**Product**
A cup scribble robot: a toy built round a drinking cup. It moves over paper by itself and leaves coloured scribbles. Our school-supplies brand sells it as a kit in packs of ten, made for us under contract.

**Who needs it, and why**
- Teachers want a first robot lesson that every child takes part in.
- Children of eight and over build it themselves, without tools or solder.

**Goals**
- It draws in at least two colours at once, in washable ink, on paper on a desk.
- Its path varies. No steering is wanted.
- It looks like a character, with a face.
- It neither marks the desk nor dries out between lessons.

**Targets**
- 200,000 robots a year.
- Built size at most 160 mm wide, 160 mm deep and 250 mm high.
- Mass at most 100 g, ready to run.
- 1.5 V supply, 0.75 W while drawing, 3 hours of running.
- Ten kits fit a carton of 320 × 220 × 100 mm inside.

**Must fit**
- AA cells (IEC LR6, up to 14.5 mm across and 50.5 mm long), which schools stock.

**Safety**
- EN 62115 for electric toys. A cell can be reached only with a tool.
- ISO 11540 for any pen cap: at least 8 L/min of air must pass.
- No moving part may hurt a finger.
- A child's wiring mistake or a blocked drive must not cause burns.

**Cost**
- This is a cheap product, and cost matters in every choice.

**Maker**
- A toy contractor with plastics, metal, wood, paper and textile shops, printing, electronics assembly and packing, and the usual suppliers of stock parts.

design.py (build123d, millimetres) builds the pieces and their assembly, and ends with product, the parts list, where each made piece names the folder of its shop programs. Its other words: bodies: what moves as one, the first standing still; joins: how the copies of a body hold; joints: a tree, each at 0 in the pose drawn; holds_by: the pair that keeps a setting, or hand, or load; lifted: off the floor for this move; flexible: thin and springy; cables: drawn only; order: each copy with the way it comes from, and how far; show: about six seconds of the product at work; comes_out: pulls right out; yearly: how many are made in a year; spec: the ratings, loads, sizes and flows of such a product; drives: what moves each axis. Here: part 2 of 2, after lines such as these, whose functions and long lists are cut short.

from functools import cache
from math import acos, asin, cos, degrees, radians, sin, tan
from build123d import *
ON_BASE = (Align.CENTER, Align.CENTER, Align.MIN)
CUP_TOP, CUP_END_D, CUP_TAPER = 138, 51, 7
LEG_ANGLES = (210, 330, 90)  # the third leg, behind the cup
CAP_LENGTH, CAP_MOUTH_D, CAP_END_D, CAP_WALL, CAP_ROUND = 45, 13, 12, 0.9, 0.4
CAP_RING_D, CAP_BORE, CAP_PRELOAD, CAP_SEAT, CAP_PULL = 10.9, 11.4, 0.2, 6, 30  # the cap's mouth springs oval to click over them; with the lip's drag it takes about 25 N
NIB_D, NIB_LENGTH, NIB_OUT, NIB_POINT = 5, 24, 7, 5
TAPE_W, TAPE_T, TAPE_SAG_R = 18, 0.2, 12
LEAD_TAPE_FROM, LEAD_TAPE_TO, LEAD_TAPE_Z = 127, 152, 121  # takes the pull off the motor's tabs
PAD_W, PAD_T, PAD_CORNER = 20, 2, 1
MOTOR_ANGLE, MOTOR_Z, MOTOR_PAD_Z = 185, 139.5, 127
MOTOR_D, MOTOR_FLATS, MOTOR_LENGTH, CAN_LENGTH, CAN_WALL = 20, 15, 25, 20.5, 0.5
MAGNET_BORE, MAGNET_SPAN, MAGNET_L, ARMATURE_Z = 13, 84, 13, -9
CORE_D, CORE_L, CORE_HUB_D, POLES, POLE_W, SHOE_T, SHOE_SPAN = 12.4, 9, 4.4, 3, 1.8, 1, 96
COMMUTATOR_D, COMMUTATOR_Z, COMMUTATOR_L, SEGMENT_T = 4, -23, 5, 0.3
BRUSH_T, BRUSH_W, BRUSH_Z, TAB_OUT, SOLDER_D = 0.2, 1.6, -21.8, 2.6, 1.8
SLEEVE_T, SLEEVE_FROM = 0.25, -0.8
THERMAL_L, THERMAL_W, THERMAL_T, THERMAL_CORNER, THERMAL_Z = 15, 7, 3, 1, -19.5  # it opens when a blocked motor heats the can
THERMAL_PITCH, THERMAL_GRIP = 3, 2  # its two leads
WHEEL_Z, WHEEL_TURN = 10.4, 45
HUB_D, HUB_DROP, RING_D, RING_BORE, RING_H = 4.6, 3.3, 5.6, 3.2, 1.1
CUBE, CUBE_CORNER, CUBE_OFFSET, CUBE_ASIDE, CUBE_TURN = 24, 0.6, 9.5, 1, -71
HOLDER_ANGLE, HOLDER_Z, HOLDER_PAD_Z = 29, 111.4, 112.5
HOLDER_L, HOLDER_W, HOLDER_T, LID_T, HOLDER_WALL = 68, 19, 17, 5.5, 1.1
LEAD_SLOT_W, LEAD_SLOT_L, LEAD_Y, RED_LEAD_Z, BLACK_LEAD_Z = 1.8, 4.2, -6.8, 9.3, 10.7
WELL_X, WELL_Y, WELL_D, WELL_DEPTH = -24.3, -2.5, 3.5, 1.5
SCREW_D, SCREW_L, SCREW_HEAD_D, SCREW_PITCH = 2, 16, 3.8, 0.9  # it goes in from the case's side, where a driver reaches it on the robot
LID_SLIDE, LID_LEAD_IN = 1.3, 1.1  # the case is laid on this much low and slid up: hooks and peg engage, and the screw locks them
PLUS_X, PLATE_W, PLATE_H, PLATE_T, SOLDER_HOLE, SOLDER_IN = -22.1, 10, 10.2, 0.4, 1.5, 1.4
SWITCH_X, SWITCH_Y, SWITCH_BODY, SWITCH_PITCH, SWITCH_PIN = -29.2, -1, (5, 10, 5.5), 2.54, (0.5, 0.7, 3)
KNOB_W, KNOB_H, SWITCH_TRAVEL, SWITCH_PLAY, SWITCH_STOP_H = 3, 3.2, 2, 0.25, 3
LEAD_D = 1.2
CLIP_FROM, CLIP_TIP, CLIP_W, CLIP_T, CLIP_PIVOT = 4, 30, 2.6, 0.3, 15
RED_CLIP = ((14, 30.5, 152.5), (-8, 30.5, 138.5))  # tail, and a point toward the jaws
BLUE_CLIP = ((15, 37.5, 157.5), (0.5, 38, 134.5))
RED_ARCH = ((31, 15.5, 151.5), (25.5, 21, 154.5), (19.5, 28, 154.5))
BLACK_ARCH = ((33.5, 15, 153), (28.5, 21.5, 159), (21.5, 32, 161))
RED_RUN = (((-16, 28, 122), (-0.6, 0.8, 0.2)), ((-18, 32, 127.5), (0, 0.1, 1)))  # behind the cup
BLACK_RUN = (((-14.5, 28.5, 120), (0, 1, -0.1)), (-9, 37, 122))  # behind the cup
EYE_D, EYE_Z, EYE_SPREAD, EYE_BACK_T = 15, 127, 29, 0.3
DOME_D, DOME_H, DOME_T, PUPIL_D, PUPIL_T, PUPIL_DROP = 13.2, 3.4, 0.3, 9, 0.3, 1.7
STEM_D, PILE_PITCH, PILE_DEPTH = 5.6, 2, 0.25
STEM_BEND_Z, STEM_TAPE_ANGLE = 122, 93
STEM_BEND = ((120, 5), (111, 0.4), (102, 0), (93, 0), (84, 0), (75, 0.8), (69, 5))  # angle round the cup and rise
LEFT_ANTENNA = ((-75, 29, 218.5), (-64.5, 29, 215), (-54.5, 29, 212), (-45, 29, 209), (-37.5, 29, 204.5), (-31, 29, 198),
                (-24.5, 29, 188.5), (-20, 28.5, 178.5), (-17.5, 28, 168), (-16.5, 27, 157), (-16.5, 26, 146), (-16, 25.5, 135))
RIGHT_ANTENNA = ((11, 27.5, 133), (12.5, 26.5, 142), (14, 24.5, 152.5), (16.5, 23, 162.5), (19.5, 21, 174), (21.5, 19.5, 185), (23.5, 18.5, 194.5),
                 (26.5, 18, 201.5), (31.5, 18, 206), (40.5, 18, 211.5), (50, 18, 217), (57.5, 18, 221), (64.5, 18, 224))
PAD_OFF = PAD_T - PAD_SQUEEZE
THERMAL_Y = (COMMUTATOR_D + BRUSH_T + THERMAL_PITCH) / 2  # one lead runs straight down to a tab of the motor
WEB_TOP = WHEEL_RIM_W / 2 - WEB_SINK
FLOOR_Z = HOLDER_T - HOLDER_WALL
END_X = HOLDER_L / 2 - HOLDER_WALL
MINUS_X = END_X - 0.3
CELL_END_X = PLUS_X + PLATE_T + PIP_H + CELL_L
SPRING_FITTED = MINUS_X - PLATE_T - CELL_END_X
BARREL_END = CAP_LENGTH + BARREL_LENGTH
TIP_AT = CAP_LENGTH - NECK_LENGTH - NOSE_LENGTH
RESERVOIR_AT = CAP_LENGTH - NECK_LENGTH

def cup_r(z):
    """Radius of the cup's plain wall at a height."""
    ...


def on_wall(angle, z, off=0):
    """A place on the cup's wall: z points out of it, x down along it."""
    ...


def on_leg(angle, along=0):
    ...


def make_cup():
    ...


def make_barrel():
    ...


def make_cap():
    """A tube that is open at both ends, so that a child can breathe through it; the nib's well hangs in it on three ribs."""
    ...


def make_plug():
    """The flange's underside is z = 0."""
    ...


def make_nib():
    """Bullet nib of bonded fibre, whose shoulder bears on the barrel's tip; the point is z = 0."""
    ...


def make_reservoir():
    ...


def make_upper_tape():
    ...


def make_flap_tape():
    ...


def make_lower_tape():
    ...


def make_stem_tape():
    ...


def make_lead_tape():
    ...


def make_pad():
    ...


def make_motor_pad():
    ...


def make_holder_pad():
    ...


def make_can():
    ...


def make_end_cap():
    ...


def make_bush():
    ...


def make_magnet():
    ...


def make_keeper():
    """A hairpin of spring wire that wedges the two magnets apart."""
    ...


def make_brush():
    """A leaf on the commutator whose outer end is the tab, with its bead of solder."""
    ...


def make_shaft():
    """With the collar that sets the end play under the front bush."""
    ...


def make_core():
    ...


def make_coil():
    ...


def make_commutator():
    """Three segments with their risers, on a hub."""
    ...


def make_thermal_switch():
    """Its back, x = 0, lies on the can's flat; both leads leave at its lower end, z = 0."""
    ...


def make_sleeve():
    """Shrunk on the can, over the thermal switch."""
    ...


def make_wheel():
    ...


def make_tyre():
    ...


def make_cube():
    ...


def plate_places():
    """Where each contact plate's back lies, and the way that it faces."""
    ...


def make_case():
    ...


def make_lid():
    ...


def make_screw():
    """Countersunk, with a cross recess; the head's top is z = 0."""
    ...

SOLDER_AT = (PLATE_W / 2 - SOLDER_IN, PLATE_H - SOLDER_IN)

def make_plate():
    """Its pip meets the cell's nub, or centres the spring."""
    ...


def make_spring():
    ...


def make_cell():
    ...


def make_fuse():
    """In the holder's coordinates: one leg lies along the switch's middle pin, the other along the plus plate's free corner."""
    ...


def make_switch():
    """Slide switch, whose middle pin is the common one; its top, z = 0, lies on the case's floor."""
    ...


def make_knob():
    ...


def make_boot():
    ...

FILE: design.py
@cache
def make_clip():
    """Two toothed jaws on a pin, with the crimp barrel and the thumb lever; they open along x."""
    bite, back = 0.25, 1.45
    teeth = [(bite + 0.4 * (k % 2), CLIP_TIP - 0.8 * k) for k in range(9)]
    with BuildPart() as clip:
        with BuildSketch(Plane.XZ):
            for way, tail in ((1, [(2.2, CLIP_PIVOT - 5), (2.2 + CLIP_T, CLIP_PIVOT - 5)]), (-1, [(0.6, CLIP_FROM + 3), (back - 0.2, CLIP_FROM + 3)])):
                jaw = [*teeth, (back - CLIP_T, CLIP_PIVOT + 3), (back - CLIP_T, CLIP_PIVOT), *tail, (back, CLIP_PIVOT + 1), (back, CLIP_TIP - 8), (back - 0.4, CLIP_TIP)]
                with BuildLine():
                    Polyline(*[(way * x, z) for x, z in jaw], close=True)
                make_face()
            with Locations((0, CLIP_PIVOT)):
                Circle(back - 0.1)
        extrude(amount=CLIP_W / 2, both=True)
        with Locations((0, 0, CLIP_FROM)):
            Cylinder(LEAD_D / 2 + 0.4, 4, align=ON_BASE)
            Cylinder(LEAD_D / 2, 3, align=ON_BASE, mode=Mode.SUBTRACT)
    return clip.part


# ---------------------------------------------------------------- eyes and antennae

def disc(d, t):
    with BuildPart() as part:
        Cylinder(d / 2, t, align=ON_BASE)
    return part.part


@cache
def make_eye_back():
    return disc(EYE_D, EYE_BACK_T)


@cache
def make_pupil():
    return disc(PUPIL_D, PUPIL_T)


def blister(inset):
    """The dome as a solid that stands on z = 0."""
    with BuildPart() as solid:
        with BuildSketch(Plane.XZ):
            with BuildLine():
                crown = RadiusArc((0, DOME_H - inset), (DOME_D / 2 - 1.5 - inset / 2, DOME_H - 0.9 - inset), 15)
                TangentArc(crown @ 1, (DOME_D / 2 - 0.2 - inset, 1), tangent=crown % 1)
                Polyline((DOME_D / 2 - 0.2 - inset, 1), (DOME_D / 2 - inset, 0), (0, 0), (0, DOME_H - inset))
            make_face()
        revolve(axis=Axis.Z)
    return solid.part


@cache
def make_dome():
    with BuildPart() as dome:
        Cylinder(EYE_D / 2, DOME_T, align=ON_BASE)
        add(blister(0))
        add(blister(DOME_T), mode=Mode.SUBTRACT)
    return dome.part


@cache
def make_stem():
    """The pile stands in ridges along the twisted wire."""
    rise = STEM_D / 2
    bend = [(Rot(0, 0, angle) * Pos(cup_r(STEM_BEND_Z + up) + rise * cos(radians(CUP_TAPER)), 0, STEM_BEND_Z + up + rise * sin(radians(CUP_TAPER)))).position
            for angle, up in STEM_BEND]
    path = Edge.make_spline([*map(Vector, LEFT_ANTENNA), *bend, *map(Vector, RIGHT_ANTENNA)])
    count = 2 * round(path.length / PILE_PITCH)
    with BuildPart() as stem:
        across = Vector(0, 1, 0)
        for k in range(count + 1):
            way = path % (k / count)
            across = (across - way * across.dot(way)).normalized()
            with BuildSketch(Plane(origin=path @ (k / count), x_dir=across, z_dir=way)):
                Circle(rise - (1 if k in (0, count) else 0 if k % 2 else PILE_DEPTH))
        loft(ruled=True)
    return stem.part


# ---------------------------------------------------------------- places

def aimed(tail, toward, wide):
    way = (Vector(toward) - Vector(tail)).normalized()
    return Location(Plane(origin=tail, x_dir=Vector(wide) - way * way.dot(Vector(wide)), z_dir=way))


MOTOR = on_wall(MOTOR_ANGLE, MOTOR_Z, PAD_OFF + SLEEVE_T + MOTOR_FLATS / 2) * Rot(0, -90, 0)
ARMATURE = MOTOR * Pos(0, 0, ARMATURE_Z)
THERMAL = MOTOR * Pos(MOTOR_FLATS / 2, THERMAL_Y, THERMAL_Z)
WHEEL = MOTOR * Pos(0, 0, WHEEL_Z)
WEIGHT = WHEEL * Rot(0, 0, CUBE_TURN) * Pos(0, 0, WEB_TOP)
HOLDER = on_wall(HOLDER_ANGLE, HOLDER_Z, PAD_OFF)
CELL_AXIS = HOLDER * Pos(0, 0, HOLDER_T / 2) * Rot(0, -90, 0)
PLATES = [HOLDER * Pos(x, 0, FLOOR_Z) * Rot(0, 0, 90 * way) * Rot(-90, 0, 0) * Pos(0, 0, -PLATE_T) for x, way in plate_places()]
SWITCH = HOLDER * Pos(SWITCH_X, SWITCH_Y, FLOOR_Z)
RED, BLUE = aimed(*RED_CLIP, (0, 1, 0)), aimed(*BLUE_CLIP, (-1, 0, 1))
EYES = [on_wall(270 + way * EYE_SPREAD, EYE_Z) for way in (-1, 1)]
COLOURS = {"Blue": "#1410b4", "Orange": "#ff6a26", "Red": "#e02030"}

if __name__ == "__main__":
    assembly = Compound(children=[
        Location() * make_cup(),  # Cup-1
        *[on_leg(a) * make_barrel() for a in LEG_ANGLES],  # Barrel
        *[on_leg(a, TIP_AT - NIB_OUT) * make_nib() for a in LEG_ANGLES],  # Nib
        *[on_leg(a, RESERVOIR_AT) * make_reservoir() for a in LEG_ANGLES],  # Reservoir
        on_leg(LEG_ANGLES[0], BARREL_END) * make_plug(),  # Blue plug-1
        on_leg(LEG_ANGLES[1], BARREL_END) * make_plug(),  # Orange plug-1
        on_leg(LEG_ANGLES[2], BARREL_END) * make_plug(),  # Red plug-1
        on_leg(LEG_ANGLES[0]) * make_cap(),  # Blue cap-1
        on_leg(LEG_ANGLES[1]) * make_cap(),  # Orange cap-1
        on_leg(LEG_ANGLES[2]) * make_cap(),  # Red cap-1
        *[Rot(0, 0, a) * make_upper_tape() for a in LEG_ANGLES[::2]],  # Upper tape
        Rot(0, 0, LEG_ANGLES[1]) * make_flap_tape(),  # Upper right tape-1
        *[Rot(0, 0, a) * make_lower_tape() for a in LEG_ANGLES],  # Lower tape
        Rot(0, 0, MOTOR_ANGLE) * make_motor_pad(),  # Motor pad-1
        Rot(0, 0, HOLDER_ANGLE) * make_holder_pad(),  # Holder pad-1
        WEIGHT * Pos((RING_D + PAD_W) / 2, CUBE_ASIDE + (CUBE - PAD_W) / 2 - 0.5, 0) * make_pad(),  # Foam pad-1
        MOTOR * make_can(),  # Motor can-1
        MOTOR * make_end_cap(),  # Motor end cap-1
        MOTOR * Pos(0, 0, -CAN_WALL) * make_bush(),  # Motor bush-1
        *[ARMATURE * Rot(0, 0, a) * make_magnet() for a in (90, -90)],  # Motor magnet
        ARMATURE * make_keeper(),  # Motor magnet keeper-1
        *[MOTOR * Pos(0, way * (COMMUTATOR_D + BRUSH_T) / 2, BRUSH_Z) * make_brush() for way in (1, -1)],  # Motor brush
        MOTOR * make_shaft(),  # Motor shaft-1
        ARMATURE * make_core(),  # Motor core-1
        *[ARMATURE * Rot(0, 0, k * 360 / POLES) * make_coil() for k in range(POLES)],  # Motor coil
        MOTOR * Pos(0, 0, COMMUTATOR_Z) * make_commutator(),  # Motor commutator-1
        MOTOR * make_sleeve(),  # Motor sleeve-1
        THERMAL * make_thermal_switch(),  # Thermal switch-1
        WHEEL * Rot(0, 0, WHEEL_TURN) * make_wheel(),  # Wheel-1
        WHEEL * make_tyre(),  # Tyre-1
        WEIGHT * Pos(CUBE_OFFSET, CUBE_ASIDE, PAD_T) * make_cube(),  # Cube-1
        HOLDER * make_case(),  # Holder case-1
        HOLDER * make_lid(),  # Holder lid-1
        HOLDER * Pos(WELL_X, WELL_Y, HOLDER_T) * make_screw(),  # Holder screw-1
        *[place * make_plate() for place in PLATES],  # Contact plate
        CELL_AXIS * Pos(0, 0, -CELL_END_X - SPRING_FITTED) * make_spring(),  # Contact spring-1
        CELL_AXIS * Pos(0, 0, -CELL_END_X) * make_cell(),  # Cell-1
        SWITCH * make_switch(),  # Switch-1
        SWITCH * Pos(0, SWITCH_TRAVEL / 2, 0) * make_knob(),  # Switch knob-1
        HOLDER * make_fuse(),  # Fuse-1
        *[place * make_clip() for place in (RED, BLUE)],  # Clip
        RED * make_boot(),  # Red boot-1
        BLUE * make_boot(),  # Blue boot-1
        *[place * make_eye_back() for place in EYES],  # Eye back
        *[place * Pos(PUPIL_DROP, 0, EYE_BACK_T) * make_pupil() for place in EYES],  # Pupil
        *[place * Pos(0, 0, EYE_BACK_T) * make_dome() for place in EYES],  # Eye dome
        Location() * make_stem(),  # Antenna stem-1
        Rot(0, 0, STEM_TAPE_ANGLE - degrees(TAPE_W / cup_r(STEM_BEND_Z)) / 2) * make_stem_tape(),  # Stem tape-1
        Rot(0, 0, LEAD_TAPE_FROM) * make_lead_tape(),  # Lead tape-1
    ])


def at(place, x=0, y=0, z=0):
    return [round(v, 3) for v in (place * Pos(x, y, z)).position]


def pointing(place, x=0, y=0, z=0):
    return [round(v, 5) for v in (place * Pos(x, y, z)).position - place.position]


def lead(colour, *stations):
    """A lead through stations: a point, or a point and its direction there. It rounds a plain point on its way to the next."""
    points = [Vector(s[0] if len(s) == 2 else s) for s in stations]
    ways = [Vector(s[1]) if len(s) == 2 else (points[k + 1] - points[k]).normalized() + (points[k] - points[k - 1]).normalized() for k, s in enumerate(stations)]
    return {"d": LEAD_D, "finish": colour, "through": [["frame", list(p), list(w.normalized())] for p, w in zip(points, ways)]}


def station(place, point, way):
    return at(place, *point), pointing(place, *way)


def into_crimp(clip):
    return [station(clip, (0, 0, z), (0, 0, 1)) for z in (0, CLIP_FROM + 3)]


def into_jaws(clip):
    return [station(clip, (0, 0, z), (0, 0, -1)) for z in (CLIP_TIP + 1, CLIP_TIP)]


def under_tape(down):
    return [station(on_wall(angle, LEAD_TAPE_Z, LEAD_D / 2), (down, 0, 0), (0, -1, 0)) for angle in (LEAD_TAPE_TO, LEAD_TAPE_FROM)]


def made(folder, material, finish, **more):
    return {"folder": folder, "material": material, "finish": finish, **more}


def motor_part(material, finish, grams):
    return {"bought": "DC motor 130, 1.5 V 0.75 W, 5500 rpm free", "material": material, "finish": finish, "grams": grams}


def tape(length):
    return {"bought": f"masking tape 18 mm, {length} mm long", "material": "card", "finish": "#ece6f2 paint", "flexible": True, "grams": round(length / 400, 2)}


RED_LEAD, BLACK_LEAD = "#e02030 plastic", "#303036 plastic"
TAB_X, TAB_Y, SOLDER_Z, PIN_Z = MOTOR_FLATS / 2 + TAB_OUT - 1, (COMMUTATOR_D + BRUSH_T) / 2, FLOOR_Z - SOLDER_AT[1], FLOOR_Z - SWITCH_BODY[2] - SWITCH_PIN[2] + 1
FLAT_X, CORNER_Y, CORNER_Z = MOTOR_FLATS / 2 + LEAD_D / 2 + 0.1, HOLDER_W / 2 - HOLDER_WALL - LEAD_D, FLOOR_Z - LEAD_D
MOTOR_FIXED = ["Motor can-1", "Motor end cap-1", "Motor bush-1", "Motor magnet-1", "Motor magnet-2", "Motor magnet keeper-1", "Motor brush-1", "Motor brush-2"]
MOTOR_MOVING = ["Motor shaft-1", "Motor core-1", "Motor coil-1", "Motor coil-2", "Motor coil-3", "Motor commutator-1"]
LEGS = list(zip((1, 2, 3), COLOURS, LEG_ANGLES, ("Upper tape-1", "Upper right tape-1", "Upper tape-2")))
SHAFT_UP, HOLDER_IN, HOLDER_OUT = pointing(MOTOR, z=1), pointing(HOLDER, z=-1), pointing(HOLDER, z=1)
SLIDE_SWITCH = "sub-miniature slide switch 10 x 5 mm, 3 A at 28 V DC"

product = {
    "name": "Cup scribble robot",
    "yearly": 200000,
    "pieces": {
        "Cup": made("cup", "HIPS", "#0c84e4 plastic"),
        "Barrel": made("barrel", "PP", "#ecebfa plastic"),
        **{f"{name} plug": made("plug", "PP", f"{colour} plastic") for name, colour in COLOURS.items()},
        **{f"{name} cap": made("cap", "PP", f"{colour} plastic", flexible=True) for name, colour in COLOURS.items()},
        "Nib": {"bought": "fibre bullet nib 5 x 24, shank 4.2", "material": "felt", "finish": "#282050 plastic", "grams": 0.25},
        "Reservoir": {"bought": "fibre ink reservoir 8 x 64.5, washable ink", "material": "felt", "finish": "#6a6a90 plastic", "grams": 2.4},
        "Upper tape": tape(82), "Upper right tape": tape(86), "Lower tape": tape(80), "Stem tape": tape(29), "Lead tape": tape(13),
        **{name: {"bought": "double-sided foam pad 20 x 20 x 2, rubber adhesive", "material": "foam", "finish": "#f0ecf6 plastic", "grams": 0.1}
           for name in ("Foam pad", "Motor pad", "Holder pad")},
        "Motor can": motor_part("steel DC01", "zinc steel", 5.6),
        "Motor end cap": motor_part("PA6", "#2c2c32 plastic", 1),
        "Motor bush": motor_part("sintered bronze", "bronze", 0.2),
        "Motor magnet": motor_part("ferrite", "#3a3a3a paint", 2.1),
        "Motor magnet keeper": motor_part("spring steel", "steel", 0.1),
        "Motor brush": motor_part("phosphor bronze", "tin", 0.03),
        "Motor shaft": motor_part("steel C45", "steel", 1),
        "Motor core": motor_part("electrical steel M400-50A", "steel", 3.3),
        "Motor coil": motor_part("copper", "copper", 0.5),
        "Motor commutator": motor_part("copper", "copper", 0.2),
        "Motor sleeve": {"bought": "heat-shrink sleeve 25 mm, 2:1, 20 mm long", "material": "PVC", "finish": "#34343a plastic", "flexible": True, "grams": 0.3},
        "Thermal switch": {"bought": "bimetal thermal switch 15 x 7 x 3, opens at 55 C, 5 A", "material": "PA6", "finish": "white plastic", "grams": 0.6},
        "Wheel": made("wheel", "PP", "#8ee070 plastic"),
        "Tyre": {"bought": "ORING 24.5x2.5", "material": "rubber NBR", "finish": "black rubber"},
        "Cube": made("cube", "foam", "#f82846 plastic"),
        "Holder case": made("holder_case", "ABS", "#38383f plastic"),
        "Holder lid": made("holder_lid", "ABS", "#38383f plastic"),
        "Holder screw": {"bought": "countersunk tapping screw for plastics 2 x 16, cross recess", "material": "cold-heading steel C10C", "finish": "blackened steel", "grams": 0.35,
                         "threads": [{"male": True, "d": SCREW_D, "pitch": -SCREW_PITCH, "from": [0, 0, -1.1], "to": [0, 0, -SCREW_L]}]},
        "Contact plate": made("contact_plate", "steel DC01", "nickel"),
        "Contact spring": made("contact_spring", "spring steel", "nickel"),
        "Cell": {"bought": "CELL AA", "finish": "nickel", "grams": 23},
        "Switch": {"bought": SLIDE_SWITCH, "material": "steel DC01", "finish": "zinc steel", "grams": 0.7},
        "Switch knob": {"bought": SLIDE_SWITCH, "material": "PA6", "finish": "black plastic", "grams": 0.05},
        "Fuse": {"bought": "resettable PTC fuse, radial, holds 0.9 A, trips at 1.8 A", "finish": "#e0b030 plastic", "grams": 0.3},
        "Clip": {"bought": "crocodile clip 26 mm, 2 A", "material": "steel DC01", "finish": "nickel", "grams": 0.6},
        "Red boot": made("boot", "TPE", "#d8243c plastic"),
        "Blue boot": made("boot", "TPE", "#1058c8 plastic"),
        "Eye back": made("eye_back", "PET", "white plastic"),
        "Pupil": made("pupil", "PET", "black plastic"),
        "Eye dome": made("eye_dome", "PET", "clear"),
        "Antenna stem": {"bought": "chenille stem 6 mm, 275 mm long", "material": "felt", "finish": "#c0f896 plastic", "grams": 0.9},
    },
    "bodies": {
        "frame": ["Cup-1"],
        "rotor": [*MOTOR_MOVING, "Wheel-1", "Tyre-1", "Foam pad-1", "Cube-1"],
        "knob": ["Switch knob-1"],
        **{f"{name.lower()} cap": [f"{name} cap-1"] for name in COLOURS},
    },
    "joins": [
        *[join for k, name, _, upper in LEGS for join in (
            [f"Nib-{k}", f"Barrel-{k}", "press"], [f"{name} plug-1", f"Barrel-{k}", "press"],
            [upper, f"Barrel-{k}", "glue"], [upper, "Cup-1", "glue"], [f"Lower tape-{k}", f"Barrel-{k}", "glue"], [f"Lower tape-{k}", "Cup-1", "glue"])],
        ["Thermal switch-1", "Motor can-1", "glue"],
        ["Motor sleeve-1", "Motor can-1", "press"], ["Motor pad-1", "Motor sleeve-1", "glue"], ["Motor pad-1", "Cup-1", "glue"],
        ["Wheel-1", "Motor shaft-1", "press"], ["Tyre-1", "Wheel-1", "snap"], ["Foam pad-1", "Wheel-1", "glue"], ["Cube-1", "Foam pad-1", "glue"],
        ["Holder pad-1", "Cup-1", "glue"], ["Holder lid-1", "Holder pad-1", "glue"], ["Upper right tape-1", "Holder lid-1", "glue"],
        ["Contact plate-1", "Holder case-1", "press"], ["Contact plate-2", "Holder case-1", "press"], ["Contact spring-1", "Contact plate-2", "solder"],
        ["Fuse-1", "Switch-1", "solder"], ["Fuse-1", "Contact plate-1", "solder"],
        ["Lead tape-1", "Cup-1", "glue"], ["Red boot-1", "Clip-1", "press"], ["Blue boot-1", "Clip-2", "press"],
        *[join for k in (1, 2) for join in ([f"Eye dome-{k}", f"Eye back-{k}", "weld"], [f"Eye back-{k}", "Cup-1", "glue"],
                                           [f"Pupil-{k}", f"Eye dome-{k}", "rests"], [f"Pupil-{k}", f"Eye back-{k}", "rests"])],
        ["Stem tape-1", "Cup-1", "glue"], ["Stem tape-1", "Antenna stem-1", "glue"],
    ],
    "joints": [
        {"name": "shaker", "type": "hinge", "on": "frame", "moves": "rotor", "at": at(MOTOR), "axis": SHAFT_UP},
        {"name": "switch", "type": "slide", "on": "frame", "moves": "knob", "at": at(SWITCH), "axis": pointing(SWITCH, y=-1), "range": [0, SWITCH_TRAVEL]},
        *[{"name": f"{name.lower()} cap", "type": "slide", "on": "frame", "moves": f"{name.lower()} cap", "at": at(on_leg(angle, CAP_LENGTH)),
           "axis": pointing(on_leg(angle), z=-1), "range": [0, CAP_PULL], "comes_out": True, "lifted": True, "holds_by": [f"{name} cap-1", f"Barrel-{k}"]}
          for k, name, angle, _ in LEGS],
    ],
    # With the cube on, the motor settles near 3,500 rpm, where 17 g mm of unbalance pull with 2.3 N against the robot's 0.8 N of weight.
    "drives": [{"joint": "shaker", "by": ["Motor can-1", "Motor shaft-1"], "rated": 0.0008, "peak": 0.0022, "speed": 21000}],
    # One rail: 1.5 V from the AA cell, 0.5 A running and 1.1 A at the start or stalled, on 26 AWG wire. There is no driver, brake or sensor.
    # The switch (3 A) and the clips (2 A) bear a stall, and all that the fuse lets through (1.8 A); the fuse opens on a short between the clips, the thermal switch (5 A) on a blocked motor.
    # Plus plate > fuse > switch > red lead > red clip > red motor lead > thermal switch > motor > black motor lead > blue clip > black lead > minus plate and spring.
    # The clips hang on these leads alone: each is crimped to a lead of the holder and bites the stripped end of a lead of the motor.
    "cables": [
        lead(RED_LEAD, station(HOLDER, (SWITCH_X - SWITCH_PIN[0] / 2, SWITCH_Y - SWITCH_PITCH, PIN_Z), (-0.1, -1, 0.3)),
             *[station(HOLDER, (x, LEAD_Y, RED_LEAD_Z), (-1, 0, 0)) for x in (-END_X, -HOLDER_L / 2)], *RED_ARCH, *into_crimp(RED)),
        lead(BLACK_LEAD, station(HOLDER, (MINUS_X - PLATE_T, -SOLDER_AT[0], SOLDER_Z), (-1, -0.3, 0.6)), station(HOLDER, (END_X - 2.8, -5.5, FLOOR_Z - 4), (-0.2, -0.4, 1)),
             *[station(HOLDER, (x, -CORNER_Y, CORNER_Z), (-1, 0, 0)) for x in (END_X - 8, PLUS_X + 8)],
             *[station(HOLDER, (x, LEAD_Y, BLACK_LEAD_Z), (-1, 0, 0)) for x in (-END_X, -HOLDER_L / 2)], *BLACK_ARCH, *into_crimp(BLUE)),
        lead(RED_LEAD, *[station(THERMAL, (THERMAL_T / 2, -THERMAL_PITCH / 2, z), (0, 0, 1)) for z in (BRUSH_Z - THERMAL_Z, 0, THERMAL_GRIP)]),
        lead(RED_LEAD, *[station(THERMAL, (THERMAL_T / 2, THERMAL_PITCH / 2, z), (0, 0, -1)) for z in (THERMAL_GRIP, 0)],
             station(MOTOR, (FLAT_X, THERMAL_Y + THERMAL_PITCH / 2, 1 - MOTOR_LENGTH), (0, 0, -1)),
             station(MOTOR, (FLAT_X - 2, 1.5, -MOTOR_LENGTH - 3.2), (-0.4, -1, 0)),
             station(MOTOR, (4.5, -8, -MOTOR_LENGTH - 2), (-0.4, -1, 0.2)), *under_tape(-LEAD_D / 2), *RED_RUN, *into_jaws(RED)),
        lead(BLACK_LEAD, station(MOTOR, (TAB_X, -TAB_Y, BRUSH_Z), (0, -0.6, -1)), station(MOTOR, (FLAT_X + 0.2, -7, BRUSH_Z - 2.4), (-0.1, -1, 0)),
             station(MOTOR, (6, -12, BRUSH_Z - 2.4), (-0.8, -1, 0)), *under_tape(LEAD_D / 2), *BLACK_RUN, *into_jaws(BLUE)),
    ],
    "order": [
        {"put": ["Cup-1"]},
        {"group": "holder", "steps": [
            {"put": ["Holder case-1"]},
            {"put": ["Switch-1", "Switch knob-1"], "from": HOLDER_IN, "travel": 25},
            {"put": ["Contact plate-1"], "from": HOLDER_IN, "travel": 20},
            {"put": ["Fuse-1"], "from": HOLDER_IN, "travel": 20},
            {"group": "minus contact", "steps": [{"put": ["Contact plate-2"]}, {"put": ["Contact spring-1"], "from": pointing(HOLDER, x=-1), "travel": 10}]},
            {"put": ["@minus contact"], "from": HOLDER_IN, "travel": 20},
            {"put": ["Cell-1"], "from": HOLDER_IN, "travel": 25},
            {"put": ["Holder lid-1"], "path": [pointing(HOLDER, x=-LID_SLIDE), pointing(HOLDER, x=-LID_SLIDE, z=-20)]},
            {"put": ["Holder screw-1"], "from": HOLDER_OUT, "travel": 25}]},
        {"put": ["Holder pad-1"], "from": HOLDER_OUT, "travel": 10},
        {"put": ["@holder"], "from": HOLDER_OUT, "travel": 30},
        *[step for k, name, angle, upper in LEGS for step in (
            {"group": f"{name} marker", "steps": [
                {"put": [f"Barrel-{k}"]},
                {"put": [f"Nib-{k}"], "from": pointing(on_leg(angle), z=-1), "travel": 25},
                {"put": [f"Reservoir-{k}"], "from": pointing(on_leg(angle), z=1), "travel": 70},
                {"put": [f"{name} plug-1"], "from": pointing(on_leg(angle), z=1), "travel": 15},
                {"put": [f"{name} cap-1"], "from": pointing(on_leg(angle), z=-1), "travel": 35}]},
            {"put": [f"@{name} marker"], "from": pointing(on_leg(angle), x=1), "travel": 30},
            {"put": [f"Lower tape-{k}"], "from": pointing(on_leg(angle), x=1), "travel": 50},
            {"put": [upper], "from": pointing(HOLDER, y=-1) if "right" in upper else pointing(on_leg(angle), x=1), "travel": 50})],
        {"group": "motor", "steps": [  # the wheel is pressed on while the motor still stands on the bench
            {"put": [*MOTOR_FIXED, *MOTOR_MOVING]},
            {"put": ["Thermal switch-1"], "from": pointing(MOTOR, x=1), "travel": 15},
            {"put": ["Motor sleeve-1"], "from": SHAFT_UP, "travel": 40},
            {"group": "wheel", "steps": [{"put": ["Wheel-1"]}, {"put": ["Tyre-1"], "from": SHAFT_UP, "travel": 10}]},
            {"put": ["@wheel"], "from": SHAFT_UP, "travel": 15}]},
        {"put": ["Motor pad-1"], "from": pointing(MOTOR, x=1), "travel": 10},
        {"put": ["@motor"], "from": pointing(MOTOR, x=1), "travel": 30},
        {"put": ["Lead tape-1"], "from": pointing(on_wall((LEAD_TAPE_FROM + LEAD_TAPE_TO) / 2, LEAD_TAPE_Z), z=1), "travel": 20},
        {"put": ["Foam pad-1"], "from": SHAFT_UP, "travel": 10},
        {"put": ["Cube-1"], "from": SHAFT_UP, "travel": 10},
        *[step for k, place in enumerate(EYES, 1) for step in (
            {"group": f"eye {k}", "steps": [{"put": [f"Eye back-{k}"]}, {"put": [f"Pupil-{k}"], "from": pointing(place, z=1), "travel": 5},
                                            {"put": [f"Eye dome-{k}"], "from": pointing(place, z=1), "travel": 8}]},
            {"put": [f"@eye {k}"], "from": pointing(place, z=1), "travel": 15})],
        {"put": ["Antenna stem-1"], "from": [0, 1, 0], "travel": 40},
        {"put": ["Stem tape-1"], "from": [0, 1, 0], "travel": 20},
        *[step for k, name, place in ((1, "Red", RED), (2, "Blue", BLUE)) for step in (
            {"group": f"{name} clip", "steps": [{"put": [f"Clip-{k}"]}, {"put": [f"{name} boot-1"], "from": pointing(place, z=-1), "travel": 30}]},
            {"put": [f"@{name} clip"], "from": [0, 1, 0], "travel": 30})],
    ],
    "show": [
        {"move": {f"{name.lower()} cap": CAP_PULL for name in COLOURS}, "seconds": 1},
        {"move": {"switch": SWITCH_TRAVEL}, "seconds": 0.4},
        {"move": {"shaker": 2880}, "seconds": 4, "steady": True},
        {"move": {"switch": 0}, "seconds": 0.3},
        {"move": {f"{name.lower()} cap": 0 for name in COLOURS}, "seconds": 0.8},
    ],
    "spec": {"size": [145, None, 235], "grams": 85, "volts": 1.5, "watts": 0.75, "run_hours": 3},
}
